**Security patrol robot for indoor night rounds**

**Who needs it, and why**
- Our guarding company watches offices and lobbies at night. One guard cannot walk every floor and also stay at the desk.
- The robot drives set routes or stands at a post, and connects visitors to the guard. Our own team builds and services it.
- 40 robots a year.

**Duty**
- Top speed 4 km/h; 6 hours of patrol per charge; recharged within 6 hours.
- One person gets a flat robot back on patrol in 5 minutes, lifting no more than 20 kg.

**Buildings it must fit**
- At most 550 mm wide, 700 mm deep, 1.9 m high and 115 kg.
- Turns on the spot within a circle of 850 mm.
- Climbs 1:12 access ramps and crosses square door sills of 8 mm.
- Indoors, 5 to 35 °C, office dust.

**Watching and talking**
- Thermal and depth views ahead and recorded video front and rear, all from at least 1.3 m up.
- Warns by sound, and by light seen from front and rear.
- Visitors, including wheelchair users, reach the intercom between 400 and 1200 mm.

**Safety among people**
- From top speed, stops within 1 m of detecting a person ahead.
- If it touches someone ahead or behind while creeping at 0.1 m/s, it pushes with at most 80 N.
- Never drives off a stair, forwards or backwards.
- Stop functions work with every computer down.
- One person can push a dead robot out of the way.

**Appearance and service**
- A calm, rounded figure; wiring and electronics covered.
- Motor electronics reachable without dismantling the frame.

## Design

## What the building asks of the wheels

I plan for 100 kg, or 981 N. On a 1:12 ramp the slope takes 82 N, rolling at 2% takes 20 N, and 0.5 m/s² takes 50 N. That is 76 N per driven wheel, or 6.1 N·m at a 160 mm wheel. At 4 km/h the wheel turns at 133 rpm.

The 850 mm circle, the ramp's foot and the steadiness of cameras 1.4 m up settle the base.

| Choice | Taken | Alternative, and why it loses |
|---|---|---|
| Driven axle | In the middle, four casters round it | 225 mm further back, the front corners swing a circle of about 1.14 m |
| Springs | On the driven wheels, casters rigid | All rigid: at a ramp's foot the driven wheels hang 9 mm clear. Sprung casters at 12 N/mm each: braking tilts the tower 2°, 50 mm at the cameras |
| Body | Post frame with removable shells | Load-bearing shells could not come off for service |
| Shells | Vacuum formed | Injection moulding needs a mould per shape for 40 to 80 parts a year; bent sheet cannot follow the rounded corners |
| Battery | Above the deck, out through the rear | The chassis box is 126 mm high; the pack is 176 × 190 mm |

## Keeping two wheels on the floor

Each wheel hangs on its own trailing arm, with 11.6 mm of travel up and 16.7 mm down. The coil spring gives 5.6 N/mm × 26 mm = 145 N. Through the lever of 195/135, plus the arm's weight, that puts about 250 N on the tyre. The casters keep about 500 N. Separate arms leave the other wheel its load when one crosses a bump.

The pivot is only 44 mm high and 135 mm ahead of the axle, so forward thrust adds a third of itself to the wheel's load. In reverse it takes the same share off.

A 0.64 N·m motor through 20:1 at 85% gives 10.9 N·m, against the 6.1 needed. It runs at 2650 of its 3000 rpm. At a friction of 0.5 the tyre passes 125 N, against 76. Two 6004 bearings carry the 20 mm axle, so the reducer sees torque, not wheel load. At 500 N, twice the load on a level floor, and 58 mm of overhang the axle bends at 37 MPa.

The spring brakes hold 0.4 × 20 / 0.08 = 100 N per wheel, which slows the robot at 2 m/s². With the centre of mass estimated at 420 mm, this moves 187 N off the rear casters, which carry about 250 N. In reverse I estimate that such a stop just lifts the front pair, for 0.15 s from the 0.3 m/s to which reversing is held. Its 4.5 J of motion cannot tip it over, which takes about 40 J.

## Seeing feet, stairs and blind corners

A scanner at each end looks out of a slot between bumper and trunk, where it sees legs. The walls that close the slot hide a wedge beside each flank, so three sensors in each skirt watch it and forbid a turn on the spot while anything is there.

Two drop sensors at each end look 30° down and meet the floor at least 0.6 m beyond the casters.

Down a 1:12 ramp the brakes would need all of that 0.6 m from top speed. So a two-channel slope sensor stands on the deck: where the floor slopes more than 2°, the safety controller opens the contactor above 0.8 m/s, and the route slows the robot ahead of each ramp. The brakes then slow it at (200 − 82) / 100 = 1.18 m/s² and stop it in 0.27 m, after 0.05 m in 65 ms. A gyro steadies the sensor: to a plain one, braking at 1 m/s² looks like 5.8°, more than the ramp's 4.8°.

A separate safety controller reads scanners, edges, buttons, slope and wheel speeds, and opens the contactor without any computer. A sprung key lifts the brakes from a reserve battery: 0.8 Ah at 0.6 A lasts 1.3 hours.

## A bumper that must not jam

Each bumper slides 16 mm on two 12 mm rods. A touch 240 mm off centre loads each bush end with 240 / (2 × 57) = 2.1 times the touch. Four ends at a plain bush's friction of 0.15 would resist with 1.26 times the touch, and jam. Ball bushes avoid this.

Two springs push back with 30 N at rest and 68 N at full stroke. Stopping from 0.1 m/s takes 9.5 mm: 1.5 to open the switch, 5.5 in 55 ms, and 2.5 of braking.

## Forty towers a year

| Pieces | Material | Process and what it asks |
|---|---|---|
| Panels, flanks, head shells, bumpers | ABS, 3 mm | Vacuum formed and routed; draft on head and bumpers |
| Faces | Polycarbonate | Vacuum formed, routed |
| Ribs, bezels, hatch, ducts, sills | PA12 | Powder printed; they carry the inserts and bosses that formed sheet cannot |
| Corner lenses | Resin | Printed |
| Flat lenses, window | Acrylic | Cut from sheet |
| Chassis | Steel S235 | Laser cut, welded, coated |
| Arm cheeks, bumper carriers | Steel S235 | Laser cut; the cheeks then reamed |
| Gussets, battery tray | Steel DC01 | Laser cut, bent |
| Shelves, skirts, camera plates | Aluminium 5052 | Laser cut, bent |
| Deck | Aluminium 6061 | Laser cut |
| Housings, pivot and guide blocks | Aluminium 6061 | Sawn, machined |
| Hubs | Aluminium 6061 | Turned |
| Posts | Aluminium 6063 | Stock profile, sawn and cross drilled |
| Axles | Steel C45 | Turned, ground |
| Treads | TPU | Moulded on the hubs |
| Springs | Spring steel | Coiled |

Front and rear share the trunk's outline, so one flank shape serves both sides and one bumper both ends. Motors, reducers, casters, battery, sensors, cameras and computers are bought.

## Cables, assembly and service

Power climbs mainly between the two right posts and data between the two left ones, through windows in the deck and top plate. Leads to the motors have slack at the arms.

1. Weld the chassis; mount casters and drives from below.
2. Fit scanners and bumper slides.
3. Build the tower aside: left posts, then tray and shelves, then the right posts. Nothing has to slide between two posts.
4. Hang the front panels, then head frame, flanks, battery, rear panels and head shells.
5. Close with skirts and bumpers.

Each flank comes off with four screws and bares a motor driver. The battery slides out behind a locked door after a quarter turn of its latch.

## Verdicts

| Target | Verdict |
|---|---|
| 40 a year | The processes suit 40 to 80 shells of a shape; building hours to be worked out |
| 4 km/h | Met at 2650 of 3000 rpm |
| 6 h patrol | Met: 2048 Wh × 80% / 230 W = 7.1 h; the 230 W is an estimate. A pack aged below 84% of its capacity must be replaced |
| 6 h recharge | Met with the main switch off: 64 Ah / 14 A = 4.6 h, before taper. Left on, the electronics take about half the current, and it is missed |
| 5-minute return, 20 kg | Pack 17 kg, met; time to be tested |
| 550 × 700 mm, 1.9 m | Met: 486 over the touch edges, 626 over the screw heads, 1700 high |
| 115 kg | Met at about 100 kg; to be weighed |
| 850 mm circle | Met: about 740 mm |
| 1:12 ramp | Met: the tyre passes 125 N against 76, and at the foot, where its spring slackens, 70 N against 53; the wheel moves 9 mm at foot and crest |
| 8 mm sill | To be tested both ways: the driven wheel needs a friction of 0.48 without a run-up, barely under the 0.5 assumed, and in reverse thrust unloads it. If it slips, it needs a larger wheel or a grippier tread |
| 5 to 35 °C, dust | Two filtered 120 mm fans; to be tested |
| Views from 1.3 m | Met: these cameras sit at 1437 to 1583 mm |
| Sound and light | Met: buzzer, lamps at both ends |
| Intercom height | Met: hatch between about 700 and 994 mm |
| Stop within 1 m | Met: 0.17 m reaction + 0.62 m at 1 m/s² = 0.79 m |
| 80 N touch | 68 N from the springs at full stroke; switch springs and impact to be tested. Above the bumper, from 205 mm up, no touch is sensed: touch edges there or a torque limit while creeping must be worked out |
| Stairs | Met: 0.6 m seen; 0.4 m to stop on the level, and 0.32 m down a 1:12 ramp, where the slope sensor holds the speed to 0.8 m/s; to be tested |
| Stops without computers | Met: the safety controller cuts the drives, and spring brakes close |
| Pushing a dead robot | Brakes release; effort to be tested |
| Rounded, covered | Met; screws show on the bumpers, the sides and the rear |
| Motor electronics | Met: four screws free each flank |

The tower's weak spot is a sideways shove. The far casters can lift from 500 N × 0.145 m = 72 N·m, or 48 N at 1.5 m, and the robot then leans on its springs. I estimate that about 100 N there overturns it, still to be tested. That is the price of a narrow, tall body, and with it safety among people is missed. Before release for any work among people the base must become wider, within the 550 mm allowed, with its casters further out, and be proven against a person who stumbles into it. The 32 mm a side that are left bring only 981 N × 0.177 m / 1.5 m = 116 N. So what shove it must bear, and what has to help besides width, must be worked out along with new bumpers, skirts and slot walls. The model still has the narrow base. Ramps steeper than about 1:9.6 use up the upward wheel travel at the crest.

design.py (build123d, millimetres) builds the pieces and their assembly, and ends with product, the parts list, where each made piece names the folder of its shop programs. Part 1 of 5:

FILE: design.py
"""Indoor security patrol robot: a tapering tower of formed shells on a sprung two-wheel base."""

import functools
import math
from collections import defaultdict
from contextlib import contextmanager

from build123d import *


# ---------------------------------------------------------------- Outside
HEIGHT, WIDTH, DEPTH = 1700, 480, 620
WALL, GAP, BOND = 3, 1.5, 0.1  # shell wall, seam between shells, glue line
FRONT_CROWN = 3000  # radius of the front, seen from above
SILL_TOP, PANEL_SEAM, NECK = 385, 695, 1084  # heights of the level seams
# Trunk rows: height, half width, half depth, corner radius, bulge of the side. The rear repeats the front
TRUNK = [(256, 238, 300, 57, 1), (SILL_TOP, 240, 298, 57, 1), (540, 238, 286, 58, 2), (700, 231, 269, 60, 3), (890, 217, 247, 62, 4), (NECK + 16, 200, 221.5, 64, 5)]
CHIN_RADIUS, CHIN_END = 38, 222  # the lower panels reach under the deck so far
FRONT_SEAM = [(185, SILL_TOP), (169, PANEL_SEAM), (131, NECK)]  # between front panels and flanks: x, z
# Head rows: height, half width at the parting, corner radius
HEAD = [(NECK - 24, 203, 64), (1290, 181, 60), (1500, 157, 54), (HEIGHT + 10, 129, 48)]
HEAD_DEPTH, CROWN_RADIUS, HEAD_DRAFT = 223, 24, 2  # half depth at the neck
LOW_LEAN, UPPER_LEAN, HEAD_LEAN = 3, 7, 7.5  # degrees from upright

FACE_TOP, FACE_HALF, FACE_LAP = 1675, (129, 82), 10  # half width at the neck and at the top
LAMPS = {"lower": (1162, 220, 11), "upper": (1645, 120, 6)}  # height, length, number of LEDs
LAMP_HIGH, LED_PITCH = 26, 19
PORT_Z, PORT_SIZE = (1237, 1326), (96, 46)  # oval ports of buzzer and loudspeaker
DOME_Z, DOME_D = 1437, 76
THERMAL_Z, THERMAL_D, THERMAL_HOOD = 1510, 34, (54, 8)  # the lens lies at the bottom of a cone: width, depth
DEPTH_CAMERA_Z, DEPTH_CAMERA = 1583, (124, 29, 26)
SMALL_CAMERA = (90, 25, 25)

HATCH_TOP, HATCH_HALF, HATCH_PUSH_Z = 994, (104, 78), 962  # half width at the bottom and at the top
DIMPLE = (24, 2.5)  # the push point: width, depth
HATCH_PIVOT_Z, HATCH_PIVOT_DEEP, HATCH_OPEN, WELL_DEEP = 702, 8, 70, 46
HATCH_PUSH, LATCH_THROW = 0.7, 12  # degrees inward that trip the push latch, and how far it then throws the hatch out
STAY_X, STAY_RISE, STAY_DEEP = 69, 240, (13, 30)  # eyes of the two wire stays: depth on the hatch and in the well
RECESS_LOW, RECESS_HALF, RECESS_DEEP, RECESS_LEAN, RECESS_RIM = 420, (117, 106), 13, 6, 6  # floor of the front recess
BROW_Z, SCOOP_DEEP, SCOOP_HALF = 588, 22, (52, 104, 112)  # half width at the slot, the brow and the bottom
CAMERA_SLOT = (92, 14)
WINDOW_Z, WINDOW = 329, (156, 86)
SONAR_X, SONAR_Z, SONAR_POCKET, SONAR_PITCH = 144, 360, (68, 36), 35
LENS_Z, LENS_HIGH, LENS_Y = 437, 60, (205, 285)  # corner lamps
SLOT_Y, SILL_FACE = 158, 236  # back of the scanner slot, side of the sill below the chin
LEDGE_HALF, LEDGE_FRONT, LEDGE_TOP = 226, 192, 212  # the white ledge along the back of the slot
LEDGE_SCREW = (150, 207)  # x, z
DROP_BEAMS = {"front": (58, 343, 15), "rear": (160, 350, 6)}  # drop sensors: x and z where the beam leaves the skin, degrees outward
DROP_DOWN, DROP_BACK, DROP_WINDOW = 30, 36, (18, 30)  # degrees downward, the sensor's place behind the skin, its opening at the rear
DROP_SENSOR, DROP_HOLES, DROP_CHEEK = (12, 32, 20), 25.4, 9

BASE_LOW, BASE_TOP = 30, 205
BUMPER_BACK, BUMPER_CORNER, BUMPER_EDGE, BUMPER_DRAFT = 167, 55, 10, 1.5
BUMPER_SCREWS = [(x, z) for x in (-158, 158) for z in (71, 182)]
BUMPER_TOP = (228, 185)  # its top ends short of its wings, and slides over the ledge: half width, rear edge
BUMPER_STROKE = 16  # to the rubber buffers, which give 2 more
SKIRT_X, SKIRT_LIP, SKIRT_PLAY = 235, 23, 1.5  # the bumpers' wings slide over the skirts; play of each lip over its end wall
EDGE_Z, EDGE_HIGH, EDGE_LEAD = 110, 25, 116  # touch edges along the sides; place of the lead on the skirt
WING_EDGE, SKIRT_EDGE = (84, 3), (280, 8)  # length, thickness
SIDE_SENSOR_Y, SIDE_SENSOR_Z, SIDE_SENSOR = (-100, 0, 100), 188, (18, 36)  # in each skirt, with the nut clear of the raised wheel; M18 x 1, length

DOOR_Z, DOOR_SIZE, DOOR_FRAME, DOOR_HINGE, DOOR_OPEN = 407, (214, 214), (256, 226), (113, 6), 150  # battery door
DOOR_SUNK, LOCK_X, LOCK_PLAY = 15, -72, 0.6  # door and hinge lie within the skin
FAN_Z, FAN_HOLES, VENTS = {"intake": 590, "exhaust": 800}, 105, 7  # 120 mm fans in the rear panels
FAN_WIDE, FAN_DEEP = 120, 25
FILTER = (94, 122, 6)
PANEL_HOLE, PANEL_NOTCH = 22.3, (11.4, 3.2)  # IEC 60947-5-1 cut-out; place and width of its notch against turning
MAIN_SWITCH, CHARGE_INLET = (-144, 625), (-144, 558)  # x, z as seen from behind
BUTTON_Z, BUTTONS = 960, [("Stop button", -70, 48), ("Stop button", 70, 48), ("Key switch", 0, 35)]  # x, and the opening round each in the rear panel

# ---------------------------------------------------------------- Running gear
DRIVE = Rot(0, 0, 180)  # the arms trail: in their sizes and in those of the chassis plate, y runs to the front
WHEEL_D, TRACK, TREAD_WIDE, RIM_D = 160, 420, 40, 146  # as wide as the skirts allow
RIM_GROOVES, RIM_GROOVE = (-10, 10), (6, 2)  # they key the tread: places about its middle; width, depth
AXLE_Z = WHEEL_D / 2
ARM_X, HOUSING_WIDE, CHEEK = 126, 64, 6  # middle of the swing arm
ARM_IN, ARM_OUT = ARM_X - HOUSING_WIDE / 2, ARM_X + HOUSING_WIDE / 2
ARM_NOSE, ARM_HALF, ARM_BACK, ARM_TAIL, NOSE_TOP = 84, 32, 42, 260, -14  # from the axle
NOSE_SCREW, CHEEK_DOWELS, DOWEL = (-74, -23), [(33, 0), (-44, -23)], (6, 16, 10)  # ISO 2338: diameter, length, depth of its seat
DOWEL_SLOT = (DOWEL[0] + 1, DOWEL[0] + 0.03)  # for the second dowel of each pair: length, width
PIVOT_Y, PIVOT_Z, PIVOT_D = 135, 44, 12  # a low pivot ahead of the axle: driving forward adds a third of the thrust to the wheel's load
BUMP, DROOP = 5, 7  # degrees: the wheel rises 12 and drops 17; the foot or crest of a 1:10 ramp takes 11
PIVOT_BLOCK, BUSH_D = (HOUSING_WIDE - 4.2, (-45, 15), 14), 16  # length, rear and front faces, depth under the pin
PIVOT_BOLTS, PIVOT_DOWELS, PIVOT_SEAT = [(-20, -16), (20, -16), (0, -36)], [(-22, -36), (22, -36)], (11, 39)  # counterbores: diameter, metal left over them
BEARING = (20, 42, 12)  # 6004
SPACER = (36, BEARING[1] - 0.1, HOUSING_WIDE - 2 * BEARING[2])  # between the outer rings
AXLE_THREAD, NOSE_THREAD, ROD_THREADS = 19, 13, {5: 10, 6: 17}  # depths
CLIP_GROOVE, CLIP_PLAY = (9, 1.15), 0.8  # DIN 6799, size 9: diameter, width; room for each cheek's thickness to EN 10029
FLANGE, FLANGE_CIRCLE, MOTOR_PILOT, MOTOR_SHAFT = 62, 70, 50, 14  # 60 mm servo flange
REDUCER_X, REDUCER_LONG, RATIO = 51, 90, 20
AXLE_START, AXLE_END, STUB_D, HUB_FACE = 40, 197, 16, 198
KEYS = {"reducer": (64, 5, 32, STUB_D), "wheel": (183, 6, 22, BEARING[0])}  # DIN 6885 A: x, width, length, shaft
SPRING_Y, SPRING_POCKET, SPRING_CAP_BOLTS, CAP_FLANGE = -60, 4, 51, (60, 5)
ARM_SPRING = dict(wire=3.2, outer=32, active_coils=8, free_length=108, fitted_length=82)
CASTERS = [(x, y) for x in (-170, 170) for y in (-225, 225)]  # as far out as they can swivel inside the bumpers
CASTER_D, CASTER_HIGH, CASTER_TRAIL, CASTER_HOLES, CASTER_BLOCK = 75, 100, 25, 45, 60
BUFFER = (20, 4)

# ---------------------------------------------------------------- Chassis
PLATE_Z, PLATE, PLATE_WIDE = 130, 6, 416
FLOOR_Z = PLATE_Z + PLATE
BOX_X, BOX_Y, BOX_WALL, BAR = 160, 152, 4, (32, 8)  # inside of the chassis box; the bars on its sides
DECK_Z, DECK, DECK_SIZE = 262, 6, (416, 528)
DECK_TOP = DECK_Z + DECK
DECK_BOLT_X, DECK_BOLT_Y = 174, (-126, -42, 42, 126)
WING_TOP, WING_TAB = 197, 30  # the end walls' wings, and their bent tabs
SKIRT_SCREW_Y, SKIRT_SCREW_Z = 136, (150, 186)
ROD_X, ROD_Z, ROD_D, ROD_CHAMFER, GUIDE_Y, GUIDE = 90, 156, 12, 1, 235, (44, 66, 34)
BALL_BUSH, BUSH_SUNK = (21, 57), 5  # LM12LUU; the room in front of it centres the spring
CARRIER, CARRIER_Y = 5, DEPTH / 2 - WALL - 5  # thickness; its rear face
BUMPER_SPRING = dict(wire=1.5, outer=20, active_coils=7, free_length=52, fitted_length=CARRIER_Y - GUIDE_Y - GUIDE[1] / 2 + BUSH_SUNK)
EDGE_BUFFER_X, EDGE_BUFFER = 130, (40, 4, 8)  # rubber profile on the ends of the chassis plate: length, nose, legs
PLATE_END = CARRIER_Y - BUMPER_STROKE - EDGE_BUFFER[1]
SWITCH_X, SWITCH_Y, SWITCH_Z, SWITCH_TRAVEL = 54, 258, 150, 20
SCANNER_Y, SCANNER_Z, SCANNER_HOLES, SCANNER_BOLTS = 230, 158, (60, 36), [(-28, -45), (28, 45)]
SCANNER_BASE, SCANNER_HEAD, SCANNER_PLUG = (80, 38), (70, 95), (17, 15, 45)  # width, height; its two M12 plugs: x, diameter, length
WALL_WAYS, WALL_WAY_Z, WALL_WAY = (-SWITCH_X, -SCANNER_PLUG[0], SCANNER_PLUG[0], SWITCH_X), 176, 24  # cable holes in the end walls
MOTOR_WAY_Y = 116

# ---------------------------------------------------------------- Tower
POST, POST_SLOT, POST_X, POST_Y = 30, 9, 120, 130
POSTS = [(x, y) for x in (-POST_X, POST_X) for y in (-POST_Y, POST_Y)]
POST_IN, POST_OUT = POST_X - POST / 2, POST_X + POST / 2
TOP_Z, TOP_SHEET, TOP_REACH = 1065, 3, (176, 196)
SHEET, LIP, LIP_SCREW = 2, 28, 17  # shelves: thickness, depth of the flanges, place of their screws
# Shelves: height, reach to the front and to the rear, ends that carry a panel
SHELVES = {"Power shelf": (530, 215, 215, ()), "Computer shelf": (688, 232, 232, (-1, 1)), "Control shelf": (880, 180, 150, (-1,))}
RIB_HIGH, RIB_SCREW, TOP_RIB_Z = 22, 70, 1042
FLANK_RIB_Z, FLANK_RIB_X, FLANK_STEP, BRACKET_SCREW_Z = 500, 212, 517, 534
SPIGOT, RIB_GRIP = 14, 10  # the flanks' holes for the spigots of their ribs; plastic under the screw's head
EAR_SCREW_Y, LUG_SCREW_Y, SEAM_LAP, SEAM_FIN = 210, 145, 12, 1  # middle and top ribs: their screws, their lap behind the flanks, their fins in the seams
MIDDLE_RIB_Z, FOOT_INSERT_Z = SHELVES["Computer shelf"][0] - LIP_SCREW, 305
REAR_SCREWS = [(x, z) for z in (MIDDLE_RIB_Z, PANEL_SEAM + 18, TOP_RIB_Z) for x in (-88, 88)]
FOOT_SCREW, SILL_SCREWS = (150, 240), [(198, 40), (198, 196)]
LOWER_REAR_SCREWS, UPPER_REAR_SCREWS = REAR_SCREWS[:2] + [(s * FOOT_SCREW[0], FOOT_INSERT_Z) for s in (-1, 1)], REAR_SCREWS[2:]
DRIVER_Z, GUSSET_WAYS, GUSSET_WAY = 436, (296, 494), (150, 28)  # cable windows under and over each driver: heights, size
TIE_HOLES = [y + s * 6 for y in (-70, 0, 70) for s in (-1, 1)]  # pairs in the flanges of the shelves, for cable ties
RISER_WINDOW = (122, 28, 200)  # cable windows of deck and top plate: x, width, length
TRAY_Z, TRAY_Y, TRAY_SCREW_Z, RUNNER_SCREW_Z, RUNNER_SCREW_Y = 308, (-150, 265), 356, 334, (-70, 70, 210)
POST_BOLT_Z = (TRAY_SCREW_Z, *(z - LIP_SCREW for z, *_ in SHELVES.values()))  # cross holes of the posts
GUSSET_SCREW_Z = POST_BOLT_Z[:2]
BUTTON_BRACKET, BUTTON_SUNK, BUTTON_BOLT_Z = (90, 120), 5, (922, 972)  # height and depth; its face lies behind the rear panel
BATTERY, BATTERY_Y, BATTERY_Z = (176, 350, 190), -105, 312  # 25.6 V 80 Ah; its front end and underside
TONGUE_Z, TONGUE, BATTERY_KEY = 320, 6, (50, 10, 6)  # its side rails; the rib on its top: x, width, height
CAM_Z, CAM, CAM_RAMP = 332, (38, 32, 8), (6, 27)  # its latch: width, reach and thickness of the cam; rise and run of the cam's ramp
CAM_HUB, CAM_BASE, CAM_SCREWS = 24, 6, [(-26, 0), (26, 0)]  # width and height of the latch's base
PAD, PAD_SQUEEZED, PAD_X = (30, 26, 12), 8, 68  # foam pads that press the battery against its latch
STOP_Y, STOP_HIGH, STOP_TAB = BATTERY_Y - PAD_SQUEEZED - BOX_WALL, 44, (60, 20)  # the battery's stop: front face; x and width of its two tabs
CHARGE_FUSE_X, CHARGE_FUSE, CHARGE_FUSE_SCREWS = 70, (32, 24, 30), [(-22, 0), (22, 0)]
SOCKET_NOSE, SOCKET_SCREWS = (40, 20), [(-30, 0), (30, 0)]
LOW_CAMERA_Y, CAMERA_HOLES, BRACKET_HOLES = 262, 45, 40
FLOOR_BRACKET_Y, LOW_BRACKET_Y = 178, 236  # their foot screws
RAIL_Y, RAIL_HOLES = 165, 170  # 35 mm top-hat rail on the power shelf
CAMERA_PLATE_DEEP, CAMERA_PLATE_HALF, CAMERA_PLATE_TOP, HEAD_BOLTS = 30, (160, 104), 1668, (125, 172)
HEAD_RAILS = {"lower": (1202, 137), "upper": (1552, 103)}  # height, x of the screws in their ends
HEAD_SCREW_Y = 30
BOARD, BOARD_HOLES, BOARD_Y, STANDOFF = (110, 80, 1.6), (100, 70), 55, 10
# Plugs of the interface board, down its two ends and along its front; the 12 V and serial leads each fit their own socket only
BOARD_PLUGS = {name: (x, 24 - 9.6 * k) for x, names in ((-48, ("front left lamp", "rear left lamp", "intake fan", "exhaust fan", "rear lower lamp", "rear upper lamp")),
                                                       (48, ("front right lamp", "rear right lamp", "12 V", "buzzer", "front lower lamp", "front upper lamp"))) for k, name in enumerate(names)}
BOARD_PLUGS |= {"left sonar": (-31, -33), "serial": (-11, -33), "right sonar": (29, -33)}
# Bought units: size, mass in g, what they are
UNITS = {
    "Motor driver": ((76, 118, 32), 350, "servo driver 24 V 15 A, 45 A peak, CANopen, with brake output and release input, encoder output and safe torque off"),
    "Contactor": ((60, 50, 48), 400, "two-pole DC contactor 24 V 100 A with mirror contact"),
    "Charge relay": ((50, 44, 30), 140, "two-pole charge relay 24 V 30 A"),
    "Brake release": ((110, 48, 36), 340, "DC buffer module 24 V 1 A, with NiMH reserve 0.8 Ah, charger, fuse and two switched diode outputs"),
    "Inertial sensor": ((40, 46, 20), 60, "inertial measuring unit, USB"),
    "Slope sensor": ((70, 50, 28), 120, "two-channel inclination sensor 24 V 1 W, steadied by gyro, with two tested outputs that open beyond 2 degrees"),
    "Converter 19 V": ((150, 54, 36), 620, "DC converter 24 V to 19 V 150 W"),
    "Converter 12 V": ((150, 54, 36), 620, "DC converter 24 V to 12 V 150 W"),
    "Image computer": ((160, 210, 84), 3300, "fanless computer with graphics processor and 2 TB recorder 19 V 60 W"),
    "Navigation computer": ((156, 112, 52), 1300, "fanless computer with CAN 12 V 25 W"),
    "Network switch": ((100, 158, 32), 520, "8-port PoE Ethernet switch 12 V 60 W"),
    "Router": ((156, 76, 28), 360, "LTE and Wi-Fi router 12 V 7 W"),
}
END_EARED = ("Motor driver", "Image computer", "Navigation computer", "Network switch", "Router")
# Where they stand: what carries them, x, y
STATIONS = {
    "Contactor": ("Power shelf", [(-46, 72)]),
    "Charge relay": ("Power shelf", [(48, 72)]),
    "Brake release": ("Power shelf", [(0, -135)]),
    "Inertial sensor": ("Deck", [(0, -186)]),
    "Slope sensor": ("Deck", [(-92, -188)]),
    "Converter 19 V": ("Power shelf", [(0, -72)]),
    "Converter 12 V": ("Power shelf", [(0, -6)]),
    "Image computer": ("Computer shelf", [(0, 0)]),
    "Navigation computer": ("Control shelf", [(0, -62)]),
    "Network switch": ("Top plate", [(0, -56)]),
    "Router": ("Top plate", [(0, 80)]),
}

CLEAR = {3: 3.4, 4: 4.5, 5: 5.5, 6: 6.6, 8: 9}  # clearance holes
PITCH = {3: 0.5, 4: 0.7, 5: 0.8, 6: 1, 8: 1.25}
CORE = {3: 2.5, 4: 3.3, 5: 4.2, 6: 5, 8: 6.8}  # tap drills
EDGE_BREAK = 0.3  # on cut edges that a hand meets, where the piece is too long to tumble
CLINCH_HOLE, PILOT = 5.4, 2.3  # for an M4 clinch nut; for a 2.9 tapping screw
UP, DOWN = (Align.CENTER, Align.CENTER, Align.MIN), (Align.CENTER, Align.CENTER, Align.MAX)
CUT, KEEP = Mode.SUBTRACT, Mode.INTERSECT


# ================================================================ Features
def sin(degrees):
    return math.sin(math.radians(degrees))


def cos(degrees):
    return math.cos(math.radians(degrees))


def tan(degrees):
    return math.tan(math.radians(degrees))


def square(pitch, across=None):
    """Four places, centred on the origin."""
    return [(i * pitch / 2, j * (across or pitch) / 2) for i in (-1, 1) for j in (-1, 1)]


def ring(d, angles):
    return [(d / 2 * cos(a), d / 2 * sin(a)) for a in angles]


def facing(point, way):
    """A place whose z axis points that way."""
    return Plane(point, z_dir=way).location


def block(x, y, z, mode=Mode.ADD):
    """A box between two values of x, y and z."""
    with Locations(tuple(sum(span) / 2 for span in (x, y, z))):
        Box(*(abs(b - a) for a, b in (x, y, z)), mode=mode)


def boss(places, d, high, mode=Mode.ADD):
    with Locations(*places):
        Cylinder(d / 2, high, align=UP, mode=mode)


def bore(places, d, deep):
    with Locations(*places):
        Cylinder(d / 2, deep, align=DOWN, mode=CUT)


def tapped(places, d, deep):
    """Blind threads, drilled three pitches deeper."""
    bore(places, d, deep)
    bore(places, CORE[d], deep + 3 * PITCH[d])


def dowel_seats(places):
    """Blind, reamed H7."""
    d, _, deep = DOWEL
    bore(places, d, deep)
    bore(places, d - 0.2, deep + 2)


def dowel_slot(first, second):
    """It points at the first dowel, so it sets the angle and leaves their distance free."""
    with BuildSketch() as sketch:
        SlotOverall(*DOWEL_SLOT, rotation=math.degrees(math.atan2(second[1] - first[1], second[0] - first[0])))
    return Pos(*second) * sketch.sketch


def dowel_holes(pairs, low, high):
    """Through a plate, for each pair of dowels: a hole reamed H7 and a milled slot."""
    for first, second in pairs:
        bore([(*first, high)], DOWEL[0], high - low)
        prism(Plane.XY, dowel_slot(first, second), low, high, CUT)


def insert_holes(places):
    """Seats for M4 x 8 heat-set inserts, with room for the screw's tip."""
    bore([at * Pos(0, 0, 0.5) for at in places], 5, 11.5)


def turned(profile, mode=Mode.ADD):
    """A body of revolution about z, from its (radius, z) corners."""
    revolve(Plane.XZ * outline(profile), Axis.Z, mode=mode)


def outline(corners):
    """A face from its corners (x, y) or (x, y, radius)."""
    turn = sum(a[0] * b[1] - b[0] * a[1] for a, b in zip(corners, corners[1:] + corners[:1]))
    with BuildSketch() as sketch:
        Polygon(*(c[:2] for c in corners[:: 1 if turn > 0 else -1]), align=None)
        for corner in corners:
            if len(corner) > 2 and corner[2]:
                fillet(sketch.vertices().sort_by_distance((*corner[:2], 0))[0], corner[2])
    return sketch.sketch


def trapezoid(low, high, halves, radii=(0, 0)):
    """Symmetric about x = 0; half widths and corner radii at the bottom and at the top."""
    return outline([(-halves[0], low, radii[0]), (halves[0], low, radii[0]), (halves[1], high, radii[1]), (-halves[1], high, radii[1])])


def rounded(size, radius, at=(0, 0)):
    return Pos(*at) * trapezoid(-size[1] / 2, size[1] / 2, (size[0] / 2,) * 2, (radius,) * 2)


def bent(points, thickness):
    """The section of a bent sheet that lies to the left of these points; inside radius one thickness."""
    points = [Vector(*p) for p in points]
    ways = [(b - a).normalized() for a, b in zip(points, points[1:])]
    near, far = [], []
    for point, a, b in zip(points, ways[:1] + ways, ways + ways[-1:]):
        mitre = Vector(-a.Y - b.Y, a.X + b.X) * (thickness / (1 + a.dot(b)))
        turn = a.cross(b).Z
        radii = (0, 0) if abs(turn) < 1e-6 else (2, 1) if turn > 0 else (1, 2)
        near.append((point.X, point.Y, radii[0] * thickness))
        far.append(((point + mitre).X, (point + mitre).Y, radii[1] * thickness))
    return outline(near + far[::-1])


def prism(plane, sketch, start, end, mode=Mode.ADD):
    """A sketch extruded between two distances from its plane."""
    extrude(plane.offset(start) * sketch, end - start, dir=plane.z_dir, mode=mode)


# ================================================================ Skin
def plan(half_width, half_depth, radius, bulge, inset, ridge=False):
    """A level section of the tower: crowned front and rear, sides that bulge or meet in a ridge."""
    x, crown = half_width - inset - bulge, FRONT_CROWN - inset
    y = half_depth - inset - crown + math.sqrt(crown**2 - x**2)
    with BuildSketch() as sketch:
        with BuildLine():
            for s in (1, -1):
                ThreePointArc((-s * x, -s * y), (0, -s * (half_depth - inset)), (s * x, -s * y))
                (Polyline if ridge else ThreePointArc)((s * x, -s * y), (s * (x + bulge), 0), (s * x, s * y))
        make_face()
        fillet([v for v in sketch.vertices() if abs(v.Y) > 1], radius - inset)
    return sketch.sketch


@functools.cache
def trunk(inset=0):
    """The trunk as one solid, or what lies so far inside it."""
    with BuildPart() as body:
        loft([Plane.XY.offset(z + (inset if k == 0 else 0)) * plan(*row, inset) for k, (z, *row) in enumerate(TRUNK)])
        fillet(body.faces().sort_by(Axis.Z)[0].edges(), CHIN_RADIUS - inset)
    return body.part


def head_depth(z):
    return HEAD_DEPTH - (z - NECK) * tan(HEAD_LEAN)


@functools.cache
def head(inset=0):
    """The front half of the head as one solid; sides and crown have draft from the parting at y = 0."""
    with BuildPart() as body:
        loft([Plane.XY.offset(z) * plan(half, head_depth(z), radius, head_depth(z) * tan(HEAD_DRAFT), inset / cos(HEAD_LEAN), ridge=True) for z, half, radius in HEAD])
        split(bisect_by=Plane((0, 0, HEIGHT - inset), z_dir=(0, -sin(HEAD_DRAFT), cos(HEAD_DRAFT))), keep=Keep.BOTTOM)
        split(bisect_by=Plane.XZ, keep=Keep.TOP)
        fillet([e for e in body.faces().sort_by(Axis.Z)[-1].edges() if e.center().Y < -1], CROWN_RADIUS - inset)
    return body.part


@functools.cache
def on_skin(form, point, way):
    """The place where a line from inside leaves the trunk or the head, its z axis square to the skin."""
    spot, normal = max(form().find_intersection_points(Axis(point, way)), key=lambda hit: hit[0].dot(Vector(way)))
    return Plane(spot, x_dir=Vector(0, 0, 1).cross(normal), z_dir=normal).location


def on_front(x, z):
    return on_skin(trunk, (x, 0, z), (0, -1, 0))


def leaning(y, z, lean):
    """A plane that faces the front and leans back: x to the right, y up the slope."""
    return Plane((0, y, z), x_dir=(1, 0, 0), z_dir=(0, -cos(lean), sin(lean)))


def spot(plane, x, z, out=0):
    """The place on a leaning plane that lies at height z."""
    return plane.location * Pos(x, rise(plane, z), out)


def on_plate(z):
    """The place on the camera plate that lies behind the face at height z."""
    return spot(HEAD_PLANE, 0, z, -CAMERA_PLATE_DEEP)


def rise(plane, z):
    return (z - plane.origin.Z) / plane.y_dir.Z


LOW_PLANE = leaning(-TRUNK[1][2], SILL_TOP, LOW_LEAN)
UPPER_PLANE = leaning(-TRUNK[3][2], TRUNK[3][0], UPPER_LEAN)
HEAD_PLANE = leaning(-HEAD_DEPTH, NECK, HEAD_LEAN)
RECESS_PLANE = leaning(-TRUNK[3][2] + RECESS_DEEP, PANEL_SEAM, RECESS_LEAN)
NOSE_PLANE = leaning(-TRUNK[0][2], WINDOW_Z, 0)
DOOR_PLANE = Plane(spot(LOW_PLANE, 0, DOOR_Z, -DOOR_SUNK))
HINGE_PLANE = Plane(spot(UPPER_PLANE, 0, HATCH_PIVOT_Z))
PLATE_PLANE = HEAD_PLANE.offset(-CAMERA_PLATE_DEEP)
BUTTON_SEAT = spot(UPPER_PLANE, 0, BUTTON_Z, -BUTTON_SUNK)
BROW_PLANE = Plane(spot(RECESS_PLANE, 0, BROW_Z) * Pos(0, -SCOOP_DEEP / 2, -SCOOP_DEEP / 2) * Rot(45, 0, 0))


def between_seams(plane, grow):
    """All that lies between the two upright seams of the front, on a leaning plane."""
    with BuildSketch() as sketch:
        with BuildLine():
            low, middle, high = [(x + grow, rise(plane, z)) for x, z in FRONT_SEAM]
            arc = ThreePointArc(low, middle, high)
            top = Line(high, arc @ 1 + (arc % 1) * 30) @ 1
            Polyline(low, (low[0], low[1] - 200), (0, low[1] - 200), (0, top.Y), top)
        make_face()
        mirror(about=Plane.YZ)
    return sketch.sketch


# ================================================================ Trunk shells: vacuum formed, trimmed on the router
@functools.cache
def recess(grow=0):
    """What the recess and its scoop take out of the lower front panel."""
    low, brow, flare = rise(RECESS_PLANE, RECESS_LOW), rise(RECESS_PLANE, BROW_Z), 30 * tan(40)
    with BuildPart() as pan:
        loft([Plane.XY.offset(w) * trapezoid(low - f, 40, [h + f for h in RECESS_HALF], (14 + f, 0)) for w, f in ((0, 0), (30, flare))], ruled=True)
        fillet(pan.faces().sort_by(Axis.Z)[0].edges().sort_by(Axis.Y)[:-1], 5)
        if grow:
            offset(amount=grow)
    slot, upper, lower = [[Vector(s * half, v, w) for s in (-1, 1)] for half, v, w in zip(SCOOP_HALF, (brow - SCOOP_DEEP, brow, low + 8), (-SCOOP_DEEP, 0, 0))]
    with BuildPart() as scoop:
        block((-150, 150), (low - 30, brow + 30), (-40, 0.3))
        for a, b, c in ((slot[0], slot[1], upper[0]), (slot[1], slot[0], lower[0]), (slot[0], upper[0], lower[0]), (slot[1], lower[1], upper[1])):
            split(bisect_by=Plane(a, z_dir=(b - a).cross(c - a)), keep=Keep.TOP)
        if grow:
            offset(amount=grow)
    return RECESS_PLANE * (pan.part + scoop.part)


@functools.cache
def recessed_trunk(inset=0):
    """The lower trunk with its recess, whose rim and brow are rounded."""
    with BuildPart() as body:
        add(trunk(inset))
        block((-200, 200), (-320, -150), (0, PANEL_SEAM + 20), KEEP)
        add(recess(inset), mode=CUT)
        skin = body.faces().filter_by(GeomType.BSPLINE).sort_by(SortBy.AREA)[-1]
        fillet([e for e in skin.edges() if abs(e.center().X) < RECESS_HALF[0] + 20 and RECESS_LOW - 30 < e.center().Z < PANEL_SEAM], RECESS_RIM - inset)
        fillet(body.edges().filter_by(Axis.X).sort_by_distance(spot(RECESS_PLANE, 0, BROW_Z).position)[0], RECESS_RIM + 2 - inset)
    return body.part


def panel_form(name, inset=0):
    return (recessed_trunk if name == "lower front" else trunk)(inset)


def vents(z):
    return [rounded((104, 9), 4, (0, rise(UPPER_PLANE if z > PANEL_SEAM else LOW_PLANE, z) + 14 * (k - VENTS // 2))) for k in range(VENTS)]


def hatch_outline(grow, low=-20):
    """On the hinge plane."""
    high = rise(HINGE_PLANE, HATCH_TOP)
    taper = (HATCH_HALF[0] - HATCH_HALF[1]) / high
    return trapezoid(low, high + grow, (HATCH_HALF[0] + grow - low * taper, HATCH_HALF[1] + grow), (0, 14 + grow))


def panel_openings(name):
    """The plane of a panel, and what is routed out of it, square to that plane."""
    if name == "lower front":
        sonars = [rounded(SONAR_POCKET, 17, (s * SONAR_X, rise(LOW_PLANE, SONAR_Z))) for s in (-1, 1)]
        slot = rounded(CAMERA_SLOT, 6, (0, LOW_PLANE.to_local_coords(BROW_PLANE.origin).Y + 1))
        return LOW_PLANE, [slot, *sonars, rounded(WINDOW, 9, (0, rise(LOW_PLANE, WINDOW_Z)))]
    if name == "lower rear":
        x, z, _ = DROP_BEAMS["rear"]
        beams = [rounded(DROP_WINDOW, 6, (s * x, rise(LOW_PLANE, z))) for s in (-1, 1)]
        return LOW_PLANE, [*vents(FAN_Z["intake"]), *beams, rounded(DOOR_FRAME, 12, (0, rise(LOW_PLANE, DOOR_Z)))]
    if name == "upper front":
        return UPPER_PLANE, [Pos(0, rise(UPPER_PLANE, HATCH_PIVOT_Z)) * hatch_outline(GAP)]
    return UPPER_PLANE, vents(FAN_Z["exhaust"]) + [Pos(x, rise(UPPER_PLANE, BUTTON_Z)) * Face(Wire.make_circle(d / 2)) for _, x, d in BUTTONS]


def panel_holes(name):
    """Holes that are drilled square to the skin: places and diameter."""
    if "front" in name:
        return []
    screws = [on_front(*at) for at in (LOWER_REAR_SCREWS if name == "lower rear" else UPPER_REAR_SCREWS)], CLEAR[4]
    if name == "upper rear":
        return [screws]
    controls = [on_front(*at) for at in (MAIN_SWITCH, CHARGE_INLET)]
    return [([at * Pos(0, PANEL_NOTCH[0]) for at in controls], PANEL_NOTCH[1]), (controls, PANEL_HOLE), screws]


def upright(shell, lean):
    """A leaning shell in its own axes, in which it stands upright and lies level for trimming."""
    with BuildPart() as part:
        add(Rot(lean, 0, 0) * shell)
    return part.part


def panel_lean(name):
    return LOW_LEAN if name.startswith("lower") else UPPER_LEAN


def panel(name):
    plane, openings = panel_openings(name)
    lower = name.startswith("lower")
    with BuildPart() as part:
        add(panel_form(name))
        block((-200, 200), (-320, -CHIN_END if lower else -200), (0, PANEL_SEAM - GAP / 2) if lower else (PANEL_SEAM + GAP / 2, NECK - GAP / 2), KEEP)
        add(panel_form(name, WALL), mode=CUT)
        prism(plane, between_seams(plane, -GAP / 2), -80, 30, KEEP)
        for opening in openings:
            prism(plane, opening, -80, 30, CUT)
        for places, d in panel_holes(name):
            bore([at * Pos(0, 0, 1) for at in places], d, WALL + 2)
    return upright(part.part, panel_lean(name))


def make_lower_front_panel():
    return panel("lower front")


def make_upper_front_panel():
    return panel("upper front")


def make_lower_rear_panel():
    return panel("lower rear")


def make_upper_rear_panel():
    return panel("upper rear")


def lens_outline(end, grow=0):
    """A corner lamp, seen from the side; end is -1 at the front."""
    low, high = LENS_Z - LENS_HIGH / 2 - grow, LENS_Z + LENS_HIGH / 2 + grow
    inner, outer = LENS_Y[0] - grow, LENS_Y[1] + grow
    return outline([(end * y, z, 8 + grow) for y, z in ((inner, low), (outer + 2, low), (outer - 2, high), (inner, high))])


def flank_holes():
    return [facing(on_skin(trunk, (0, s * RIB_SCREW, z), (1, 0, 0)).position + Vector(2, 0, 0), (1, 0, 0)) for z in (FLANK_RIB_Z, TOP_RIB_Z) for s in (-1, 1)]


def make_flank():
    with BuildPart() as part:
        add(trunk())
        block((100, 300), (-320, 320), (SILL_TOP + GAP / 2, NECK - GAP / 2), KEEP)
        add(trunk(WALL), mode=CUT)
        prism(NOSE_PLANE, between_seams(NOSE_PLANE, GAP / 2), -DEPTH, 10, CUT)
        for end in (-1, 1):
            prism(Plane.YZ, lens_outline(end), 100, 300, CUT)
        bore(flank_holes(), SPIGOT, WALL + 4)
    return part.part


def lens_socket(end):
    return facing((WIDTH / 2 - 24, end * (LENS_Y[0] + 20), LENS_Z), (-1, 0, 0))


def corner_lens(end):
    """Flush with the flank, with a flange that is bonded behind it and a socket for the lamp."""
    with BuildPart() as flange:
        prism(Plane.YZ, lens_outline(end, 7), 192, 250)
        add(trunk(WALL + BOND), mode=KEEP)
    with BuildPart() as part:
        prism(Plane.YZ, lens_outline(end, -0.5), 192, 250)
        add(trunk(), mode=KEEP)
        add(flange.part)
        add(trunk(WALL + 2.5), mode=CUT)
        with Locations(lens_socket(end)):
            Cylinder(7.5, 20, align=DOWN)
        bore([lens_socket(end)], 10.2, 14)
    return part.part


def make_corner_lens():
    return corner_lens(-1)


def make_mirrored_corner_lens():
    return corner_lens(1)


@functools.cache
def make_sill():
    """The front half of the right sill: the corner of the chin, the wall that closes the scanner slot, and a lip behind the flank."""
    low, inner = BASE_TOP + GAP, FRONT_SEAM[0][0] + GAP / 2

    def solid(inset):
        with BuildPart() as body:
            add(trunk(inset))
            block((inner - inset, 300), (-320, -GAP / 2 + inset), (0, SILL_TOP - GAP / 2 + inset), KEEP)
            corners = [(inner - inset, -GAP / 2 + inset), (inner - inset, inset - SLOT_Y), (SILL_FACE - inset, inset - SLOT_Y, 12 - inset), (SILL_FACE - inset, -GAP / 2 + inset)]
            prism(Plane.XY, outline(corners), low - inset, 300)
        return body.part

    with BuildPart() as part:
        add(solid(0) - solid(WALL))
        with BuildPart() as lugs:
            for x, y in SILL_SCREWS:
                block((x - 9, 250), (-y - 12, -y + 12), (DECK_TOP, DECK_TOP + 6))
                block((x + 10, 250), (-y - 2, -y + 2), (DECK_TOP, DECK_TOP + 50))
            add(solid(WALL / 2), mode=KEEP)
        for top, near, far in ((SILL_TOP - GAP / 2, WALL / 2, WALL + 2), (SILL_TOP + 9, WALL + 0.3, 2 * WALL)):
            with BuildPart() as lip:
                block((inner + 2, 300), (-320, -3), (SILL_TOP - 9, top))
                add(trunk(near), mode=KEEP)
                add(trunk(far), mode=CUT)
        bore([(x, -y, DECK_TOP + 6) for x, y in SILL_SCREWS], CLEAR[4], 6)
    return part.part


def make_mirrored_sill():
    sill = make_sill()
    with BuildPart() as part:
        mirror(sill, about=Plane.XZ)
    return part.part


# ================================================================ Head shells
def face_outline(plane, grow=0):
    """The opening for the face: on the head's plane, or as seen from the front."""
    low, high = rise(plane, NECK), rise(plane, FACE_TOP)
    taper = (FACE_HALF[0] - FACE_HALF[1]) / (high - low)
    return trapezoid(low - 20, high + grow, (FACE_HALF[0] + grow + 20 * taper, FACE_HALF[1] + grow), (0, 8 + grow))


def head_screws():
    return [on_skin(head, (0, -HEAD_SCREW_Y, z), (s, 0, 0)) for z, _ in HEAD_RAILS.values() for s in (-1, 1)]


def make_head_shell():
    with BuildPart() as part:
        add(head())
        block((-250, 250), (-250, -GAP / 2), (NECK + GAP / 2, HEIGHT + 1), KEEP)
        add(head(WALL), mode=CUT)
        prism(NOSE_PLANE, face_outline(NOSE_PLANE), -200, 0, CUT)
        bore([at * Pos(0, 0, 1) for at in head_screws()], CLEAR[4], WALL + 2)
    return part.part


def face_openings(front):
    """On the head's plane, with 1 mm round what looks through them."""
    def at(z):
        return Pos(0, rise(HEAD_PLANE, z))

    openings = [at(z) * rounded((long + 2, LAMP_HIGH + 2), 6) for z, long, _ in LAMPS.values()]
    openings.append(at(DOME_Z) * Face(Wire.make_circle(DOME_D / 2 + 1)))
    if front:
        openings += [at(z) * port_outline(1) for z in PORT_Z]
        openings.append(at(THERMAL_Z) * Face(Wire.make_circle(THERMAL_HOOD[0] / 2 + 1)))
        openings.append(at(DEPTH_CAMERA_Z) * rounded((DEPTH_CAMERA[0] + 2, DEPTH_CAMERA[1] + 2), 15))
    return openings


def port_outline(grow):
    """An oval of four arcs."""
    a, b = PORT_SIZE[0] / 2 + 8, PORT_SIZE[1] / 2
    with BuildSketch() as sketch:
        with BuildLine():
            for s in (1, -1):
                ThreePointArc((-a, 0), (0, s * b), (a, 0))
        make_face()
        fillet(sketch.vertices(), 14)
        if grow:
            offset(amount=grow)
    return sketch.sketch


def face(front):
    with BuildPart() as part:
        prism(HEAD_PLANE, face_outline(HEAD_PLANE, FACE_LAP), -40, 10)
        block((-250, 250), (-250, 0), (0, NECK + GAP / 2), CUT)
        add(head(WALL + BOND), mode=KEEP)
        add(head(2 * WALL + BOND), mode=CUT)
        for opening in face_openings(front):
            prism(HEAD_PLANE, opening, -40, 10, CUT)
    return upright(part.part, HEAD_LEAN)


def make_front_face():
    return face(True)


def make_rear_face():
    return face(False)


# ================================================================ Bumpers and skirts
def bumper_form(inset, low, back):
    """The bumper as a solid, from that height up and that far back; its top and sides have draft."""
    def section(y):
        less = (y - BUMPER_BACK) * tan(BUMPER_DRAFT) + inset
        return Plane.XZ.offset(y) * trapezoid(low, BASE_TOP - less, (WIDTH / 2 - less,) * 2)

    with BuildPart() as body:
        loft([section(back), section(DEPTH / 2 - inset)])
        fillet(body.faces().sort_by(Axis.Y)[0].edges().filter_by(Axis.Z), BUMPER_CORNER - inset)
        fillet(body.faces().sort_by(Axis.Z)[-1].edges().sort_by(Axis.Y)[:-1], BUMPER_EDGE - inset)
    return body.part


def scanner_notch():
    """What is routed out of the bumper's top: it stays 5 clear of the scanner's head at the end of the stroke."""
    half, (x, back) = SCANNER_HEAD[0] / 2 + 5, BUMPER_TOP
    side = [(half, -SCANNER_Y - half - BUMPER_STROKE, half - 2), (half, -back, 4), (x, -back, 4), (x, 30 - BUMPER_BACK)]
    return outline(side + [(-a, *rest) for a, *rest in side[::-1]])


def wing_seats():
    """The middle of the tape switch on each side of the bumper."""
    run = WING_EDGE[0] / 2 + 3
    return [Pos(s * (WIDTH / 2 - run * tan(BUMPER_DRAFT)), -BUMPER_BACK - run, EDGE_Z) * Rot(0, 0, s * (90 - BUMPER_DRAFT)) * Plane.XZ.location for s in (-1, 1)]


def on_skirt(y, z):
    return Pos(SKIRT_X, y, z) * Plane.YZ.location


SKIRT_SCREWS, EDGE_WAY = [on_skirt(s * SKIRT_SCREW_Y, z) for s in (-1, 1) for z in SKIRT_SCREW_Z], 11
SIDE_SENSORS = [on_skirt(y, SIDE_SENSOR_Z) for y in SIDE_SENSOR_Y]
LEDGE_SCREWS = [facing((s * LEDGE_SCREW[0], -BOX_Y - BOX_WALL - SHEET, LEDGE_SCREW[1]), (0, -1, 0)) for s in (-1, 1)]


def make_bumper():
    with BuildPart() as part:
        add(bumper_form(0, BASE_LOW, BUMPER_BACK))
        add(bumper_form(WALL, BASE_LOW - 5, BUMPER_BACK - 5), mode=CUT)
        prism(Plane.XY, scanner_notch(), BASE_TOP - 20, BASE_TOP + 5, CUT)
        bore([facing((x, -DEPTH / 2, z), (0, -1, 0)) for x, z in BUMPER_SCREWS], CLEAR[5], WALL)
        bore(wing_seats(), EDGE_WAY, WALL + 1)
    return part.part


def make_skirt():
    """It lies on the tabs of the end walls. Its lips pass them with play, and its slots take up 2 at each end."""
    y, lip = BOX_Y + BOX_WALL + SKIRT_PLAY + SHEET, SKIRT_X - SKIRT_LIP
    with BuildPart() as part:
        prism(Plane.XY, bent([(lip, -y), (SKIRT_X, -y), (SKIRT_X, y), (lip, y)], SHEET), BASE_LOW, BASE_TOP)
        for s in (-1, 1):
            block((lip, SKIRT_X), (s * (BUMPER_BACK - BUMPER_STROKE - 5), s * y), (WING_TOP, BASE_TOP), CUT)
        for at in SKIRT_SCREWS:
            prism(Plane(at), rounded((CLEAR[4] + 4, CLEAR[4]), 2), -SHEET, 0, CUT)
        bore(SIDE_SENSORS, SIDE_SENSOR[0] + 0.5, SHEET)
        bore([on_skirt(EDGE_LEAD, EDGE_Z)], EDGE_WAY, SHEET)
    return part.part


def make_slot_ledge():
    """Closes the floor of the scanner slot between the end wall and the bumper."""
    wall, neck, top = BOX_Y + BOX_WALL, FRONT_SEAM[0][0] - GAP / 2, BASE_TOP - WALL - GAP
    with BuildPart() as part:
        prism(Plane.YZ, bent([(-LEDGE_FRONT, top - SHEET), (-wall, top - SHEET), (-wall, LEDGE_TOP)], SHEET), -neck, neck)
        prism(Plane.XY, trapezoid(-LEDGE_FRONT, -wall - 3 * SHEET, (LEDGE_HALF,) * 2, (3, 3)), top - SHEET, top)
        bore(LEDGE_SCREWS, CLEAR[4], SHEET)
    return part.part


# ================================================================ Printed ribs and carriers behind the shells
def rib(z, back, lining, plane, corner, top):
    """A level rib behind a front or rear panel. Its wings lap behind the flanks at that corner of the seams, and fins in the seams place the panel."""
    (x, seam), low, high = corner, z - RIB_HIGH / 2, z + RIB_HIGH / 2
    with BuildPart() as fins:
        prism(plane, between_seams(plane, SEAM_FIN / 2) - between_seams(plane, -SEAM_FIN / 2), -40, 10)
        block((-200, 200), (-320, -back), (low + 2, high - 2), KEEP)
        for s in (-1, 1):
            block((s * (x - 14), s * (x - 3)), (-320, -back), (seam - SEAM_FIN / 2, seam + SEAM_FIN / 2))
        add(trunk(WALL / 2), mode=KEEP)
        add(trunk(2 * WALL), mode=CUT)
    with BuildPart() as hollow:
        for s in (-1, 1):
            block((s * (x - 30), s * 200), (-320, 1 - back), (low - 1, top + 1))
        add(trunk(4 * WALL), mode=KEEP)
    with BuildPart() as part:
        block((-x - SEAM_LAP, x + SEAM_LAP), (-320, -back), (low, high))
        for s in (-1, 1):
            block((s * (x - 16), s * (x + SEAM_LAP)), (-320, -back), (low, top))
        add(lining, mode=KEEP)
        add(hollow.part, mode=CUT)
        add(fins.part)
        block((15 - RIB_SCREW, RIB_SCREW - 15), (-back - 8, -back), (low, high), CUT)
    return part.part


def rib_screws(z, back):
    return [facing((s * RIB_SCREW, -back, z), (0, 1, 0)) for s in (-1, 1)]


def rib_inserts(screws):
    return [on_front(x, z) * Pos(0, 0, -WALL - BOND - 0.05) for x, z in screws]


RIB_BACK, EAR_X = SHELVES["Computer shelf"][1], (POST_IN + 0.1, POST_IN + 6)
EAR_SCREWS = [facing((s * EAR_X[1], -EAR_SCREW_Y, MIDDLE_RIB_Z), (s, 0, 0)) for s in (-1, 1)]
LUG_INSERTS = [Pos(s * RIB_SCREW, -LUG_SCREW_Y, TOP_Z - TOP_SHEET) for s in (-1, 1)]

def make_top_rib():
    """Two lugs reach under the top plate, and are screwed from above."""
    back, top = TOP_REACH[1], TOP_Z - TOP_SHEET
    bar = rib(TOP_RIB_Z, back, trunk(WALL + BOND), UPPER_PLANE, FRONT_SEAM[2], NECK + SEAM_FIN / 2)
    lug = outline([(-back - 12, TOP_RIB_Z - 9), (-back - 12, top), (10 - LUG_SCREW_Y, top, 2), (10 - LUG_SCREW_Y, top - 13)])
    with BuildPart() as part:
        add(bar)
        for s in (-1, 1):
            prism(Plane.YZ, lug, s * RIB_SCREW - 8, s * RIB_SCREW + 8)
        insert_holes(LUG_INSERTS + rib_inserts(REAR_SCREWS[4:]))
    return part.part


def middle_rib(lining, outer_screws=()):
    """It stops against the end of the computer shelf. Two ears straddle the shelf with 0.1 a side, and are screwed from the sides."""
    top, (near, far), tip = REAR_SCREWS[2][1] + 11, EAR_X, 12 - EAR_SCREW_Y
    bar = rib(MIDDLE_RIB_Z, RIB_BACK, lining, LOW_PLANE, FRONT_SEAM[1], top)
    with BuildPart() as part:
        add(bar)
        for s in (-1, 1):
            ear = outline([(s * near, -RIB_BACK), (s * near, tip - 4), (s * (near + 1.5), tip), (s * far, tip), (s * far, -RIB_BACK)])
            prism(Plane.XY, ear, MIDDLE_RIB_Z - RIB_HIGH / 2, MIDDLE_RIB_Z + RIB_HIGH / 2)
        bore(EAR_SCREWS, CLEAR[5], far - near)
        if outer_screws:
            with BuildPart() as tabs:
                for x, _ in outer_screws[-2:]:
                    block((x - 11, x + 11), (-320, -RIB_BACK - 8), (MIDDLE_RIB_Z + RIB_HIGH / 2, top))
                add(lining, mode=KEEP)
            insert_holes(rib_inserts(outer_screws))
    return part.part


def make_front_rib():
    return middle_rib(recessed_trunk(WALL + BOND))


def make_rear_rib():
    return middle_rib(trunk(WALL + BOND), REAR_SCREWS[:4])


def flank_screws(z, back):
    return [facing((back, s * RIB_SCREW, z), (-1, 0, 0)) for s in (-1, 1)]


def flank_rib(z, back):
    """Two hollow spigots place it in the flank's drilled holes; the screws go in through them from outside, with 0.75 of play for the seams."""
    seats = [at * Rot(180, 0, 0) for at in flank_screws(z, back)]
    with BuildPart() as part:
        block((back, 250), (-110, 110), (z - RIB_HIGH / 2, z + RIB_HIGH / 2))
        add(trunk(WALL + BOND), mode=KEEP)
        with BuildPart() as spigots:
            boss(seats, SPIGOT - 0.4, 40)
            add(trunk(WALL / 6), mode=KEEP)
        block((back, back + 10), (15 - RIB_SCREW, RIB_SCREW - 15), (z - 20, z + 20), CUT)
        boss(seats, CLEAR[5], RIB_GRIP, CUT)
        boss([at * Pos(0, 0, RIB_GRIP) for at in seats], 9.6, 40, CUT)
    return part.part


def make_lower_flank_rib():
    return flank_rib(FLANK_RIB_Z, FLANK_RIB_X)


def make_upper_flank_rib():
    return flank_rib(TOP_RIB_Z, TOP_REACH[0])


def foot_insert(side):
    return rib_inserts([(side * FOOT_SCREW[0], FOOT_INSERT_Z)])


def panel_foot(side):
    """Stands a lower panel on the deck: bonded in the chin of the front one, with an insert for the screw of the rear one. Its slot takes up 3 sideways."""
    x, y = side * FOOT_SCREW[0], FOOT_SCREW[1]
    with BuildPart() as part:
        prism(Plane.YZ, outline([(12 - y, DECK_TOP), (12 - y, DECK_TOP + 6), (-y - 14, DECK_TOP + 6, 4), (-y - 38, DECK_TOP + 14, 4), (-y - 47, DECK_TOP + 50), (-320, DECK_TOP + 50), (-320, DECK_TOP)]), x - 14, x + 14)
        boss([at * Pos(0, 0, -14) for at in foot_insert(side)], 14, 15)
        add(trunk(WALL + BOND), mode=KEEP)
        insert_holes(foot_insert(side))
        prism(Plane.XY, rounded((CLEAR[4] + 6, CLEAR[4]), 2.2, (x, -y)), DECK_TOP, DECK_TOP + 6, CUT)
    return part.part


def make_panel_foot():
    return panel_foot(1)


def make_mirrored_panel_foot():
    return panel_foot(-1)


def drop_seat(end, side):
    """The face of a drop sensor; z runs along its beam, which meets the floor outside the castor's track."""
    x, z, splay = DROP_BEAMS[end]
    return Pos(on_front(side * x, z).position) * Rot(0, 0, side * splay) * Rot(90 + DROP_DOWN, 0, 0) * Pos(0, 0, -DROP_BACK)


def drop_holes(side):
    """On the sensor's inner side, about its face."""
    wide, _, deep = DROP_SENSOR
    return [Pos(-side * wide / 2, s * DROP_HOLES / 2, -deep / 2) * Rot(0, 90 * side, 0) for s in (-1, 1)]


def drop_cheek(end, side):
    """Reaches back from a bezel, and takes the two screws of a drop sensor."""
    wide, high, deep = DROP_SENSOR
    half = high / 2 + 1
    with BuildPart() as part:
        prism(Plane.YZ, outline([(-half, -deep, 3), (half, -deep, 3), (half, 16), (4, 16), (-half, 0, 3)]), *sorted((-side * wide / 2, -side * (wide / 2 + DROP_CHEEK))))
        bore(drop_holes(side), PILOT, DROP_CHEEK)
    return drop_seat(end, side) * part.part


def drop_bezel(side):
    """Its spigot lines an opening of the lower rear panel, and aims the sensor through it."""
    x, z, _ = DROP_BEAMS["rear"]
    seat, arm = Plane(spot(LOW_PLANE, side * x, z)), drop_cheek("rear", side)
    with BuildPart() as part:
        prism(seat, rounded((40, 56), 6, (-2 * side, 6)), -20, 0)
        add(arm)
        add(trunk(WALL + BOND), mode=KEEP)
        with BuildPart() as spigot:
            prism(seat, rounded((DROP_WINDOW[0] - 0.6, DROP_WINDOW[1] - 0.6), 5.7), -20, 0)
            add(trunk(WALL / 6), mode=KEEP)
        prism(Plane(drop_seat("rear", side)), rounded((10, 18), 3), 0, 2 * DROP_BACK, CUT)
    return part.part


def make_drop_bezel():
    return drop_bezel(1)


def make_mirrored_drop_bezel():
    return drop_bezel(-1)


def make_window_bezel():
    """Lines the low window; the pane is bonded on its ledge. Two drop sensors look through it, over the camera."""
    middle, arms = Plane(spot(LOW_PLANE, 0, WINDOW_Z)), [drop_cheek("front", s) for s in (-1, 1)]
    with BuildPart() as part:
        prism(middle, rounded((WINDOW[0] + 14, WINDOW[1] + 14), 14), -16, 5)
        add(arms)
        add(trunk(WALL + BOND), mode=KEEP)
        prism(middle, rounded((WINDOW[0] - 0.8, WINDOW[1] - 0.8), 8.6), -16, -0.5)
        prism(middle, rounded((WINDOW[0] - 7, WINDOW[1] - 7), 6), -4.5, 0, CUT)
        prism(middle, rounded((WINDOW[0] - 17, WINDOW[1] - 17), 5), -16, 0, CUT)
    return part.part


def make_window_pane():
    with BuildPart() as part:
        extrude(rounded((WINDOW[0] - 8, WINDOW[1] - 8), 5.5), 3)
    return part.part


def sonar_seat(side):
    return spot(LOW_PLANE, side * SONAR_X, SONAR_Z, -28)


def sonar_screws(side):
    return [sonar_seat(side) * Pos(0, s * 22) * Rot(180, 0, 0) for s in (-1, 1)]


def sonar_bezel(side):
    """The floor of an oval pocket, with a seat for each of the two transducers."""
    seat = Plane(sonar_seat(side))
    with BuildPart() as part:
        prism(seat, rounded((SONAR_POCKET[0] + 8, SONAR_POCKET[1] + 18), 18), 0, 34)
        add(trunk(WALL + BOND), mode=KEEP)
        loft([seat.offset(w) * rounded((SONAR_POCKET[0] - less, SONAR_POCKET[1] - less), 17 - less / 2) for w, less in ((9, 6), (26, 0))], mode=CUT)
        boss([seat.location * Pos(s * SONAR_PITCH / 2, 0) for s in (-1, 1)], 24.6, 10, CUT)
        bore(sonar_screws(side), PILOT, 8.5)
    return part.part


def make_sonar_bezel():
    return sonar_bezel(1)


def make_mirrored_sonar_bezel():
    return sonar_bezel(-1)


def fan_seat(name):
    return spot(LOW_PLANE if name == "intake" else UPPER_PLANE, 0, FAN_Z[name], -24 if name == "intake" else -18)


def fan_screws(name):
    return [fan_seat(name) * Pos(*at) * Rot(180, 0, 0) for at in square(FAN_HOLES)]


FILTER_SEAT = Pos(0, 6, 1.8)


def fan_duct(name):
    """The filter mat drops into a slot between two grids, and is drawn out by its top edge."""
    seat, (wide, high, thick) = Plane(fan_seat(name)), FILTER
    with BuildPart() as part:
        prism(seat, rounded((124, 124), 8), 0, 30)
        add(trunk(WALL + BOND), mode=KEEP)
        prism(seat, rounded((wide - 6, 98), 4), 0, 30, CUT)
        with Locations(seat):
            for x in (-22, 0, 22):
                block((x - 1, x + 1), (-50, 50), (0, 10))
            for y in (-21, 21):
                block((-wide / 2, wide / 2), (y - 1, y + 1), (0, 10))
        prism(Plane(seat.location * FILTER_SEAT), rounded((wide + 1, high), 0), 0, thick + 0.2, CUT)
        bore(fan_screws(name), 2.8, 9)
    return part.part


def make_intake_duct():
    return fan_duct("intake")


def make_exhaust_duct():
    return fan_duct("exhaust")


def make_filter_mat():
    with BuildPart() as part:
        extrude(rounded(FILTER[:2], 4), FILTER[2])
    return part.part


# ---------------------------------------------------------------- Intercom hatch
PIN_SEAT, PIN_EYE = 4.2, 4.4  # 4 mm hinge pins are bonded in their seats, and turn in the eyes
HATCH_AXIS = HINGE_PLANE.location * Pos(0, 0, -HATCH_PIVOT_DEEP)
HATCH_PINS = [HATCH_AXIS * Pos(s * (HATCH_HALF[0] + 12), 0) * Rot(0, 90 * s, 0) for s in (-1, 1)]
HATCH_MAGNET = spot(HINGE_PLANE, 0, HATCH_TOP - 10, -8)
HATCH_STRIKE = spot(HINGE_PLANE, 0, HATCH_PUSH_Z, -9)
LATCH_SEAT, REED_SEAT = HATCH_STRIKE * Pos(0, 0, -7), HATCH_MAGNET * Pos(0, 0, -5)
LATCH_BODY, REED = (10, 40), (10, 32)  # diameter, length
HATCH_EYES, WELL_EYES = [[HINGE_PLANE.location * Pos(s * STAY_X, STAY_RISE, -deep) * turn for s in (-1, 1)] for deep, turn in zip(STAY_DEEP, (Rot(0, 180, 0), Location()))]
INTERCOM_SEAT = spot(HINGE_PLANE, 0, 830, -WELL_DEEP)
INTERCOM_HOLES = square(80, 140)
WELL_BOLTS = (SHELVES["Control shelf"][0] - LIP_SCREW, SHELVES["Control shelf"][1])


def make_hatch():
    """A push on its dimple trips the latch. It opens about its lower edge, until two tails meet the stops in the well; two wire stays carry a hand that leans on it."""
    plane, push = HINGE_PLANE, on_front(0, HATCH_PUSH_Z)
    with BuildPart() as part:
        prism(plane, hatch_outline(0, -5), -12, 5)
        add(trunk(), mode=KEEP)
        add(trunk(WALL), mode=CUT)
        for s in (-1, 1):
            span, knuckle = [sorted((s * x, s * (HATCH_HALF[0] - 2))) for x in (HATCH_HALF[0] - 18, STAY_X - 8)]
            with Locations(plane):
                block(knuckle, (-4.5, 4.5), (-HATCH_PIVOT_DEEP, -3))
                block(span, (-3, 3), (-HATCH_PIVOT_DEEP - 19, -HATCH_PIVOT_DEEP))
                block((s * (STAY_X - 8), s * (STAY_X - 4)), (10, 265), (-16, -1))
                block((s * (STAY_X - 8), s * (HATCH_HALF[0] - 18)), (0, 20), (-12, -2.5))
                block((0, s * STAY_X), (STAY_RISE - 2, STAY_RISE + 2), (-STAY_DEEP[0], -1))
            with Locations(HATCH_AXIS * Pos(sum(knuckle) / 2, 0)):
                Cylinder(4.5, knuckle[1] - knuckle[0], rotation=(0, 90, 0))
        boss([at * Pos(0, 0, 1 - STAY_DEEP[0]) for at in HATCH_EYES], 10, STAY_DEEP[0] - 1)
        bore(HATCH_EYES, PILOT, 9.5)
        boss([HATCH_MAGNET], 14, 8)
        boss([HATCH_MAGNET], 10.2, 3, CUT)
        boss([HATCH_STRIKE * Pos(0, 0, 1)], DIMPLE[0] + 3, 7.5)
        ball = (DIMPLE[0] ** 2 / 4 + DIMPLE[1] ** 2) / (2 * DIMPLE[1])
        with Locations(push * Pos(0, 0, ball - DIMPLE[1])):
            Sphere(ball, rotation=(90, 0, 0), mode=CUT)
        bore(HATCH_PINS, PIN_EYE, 31)
    return part.part
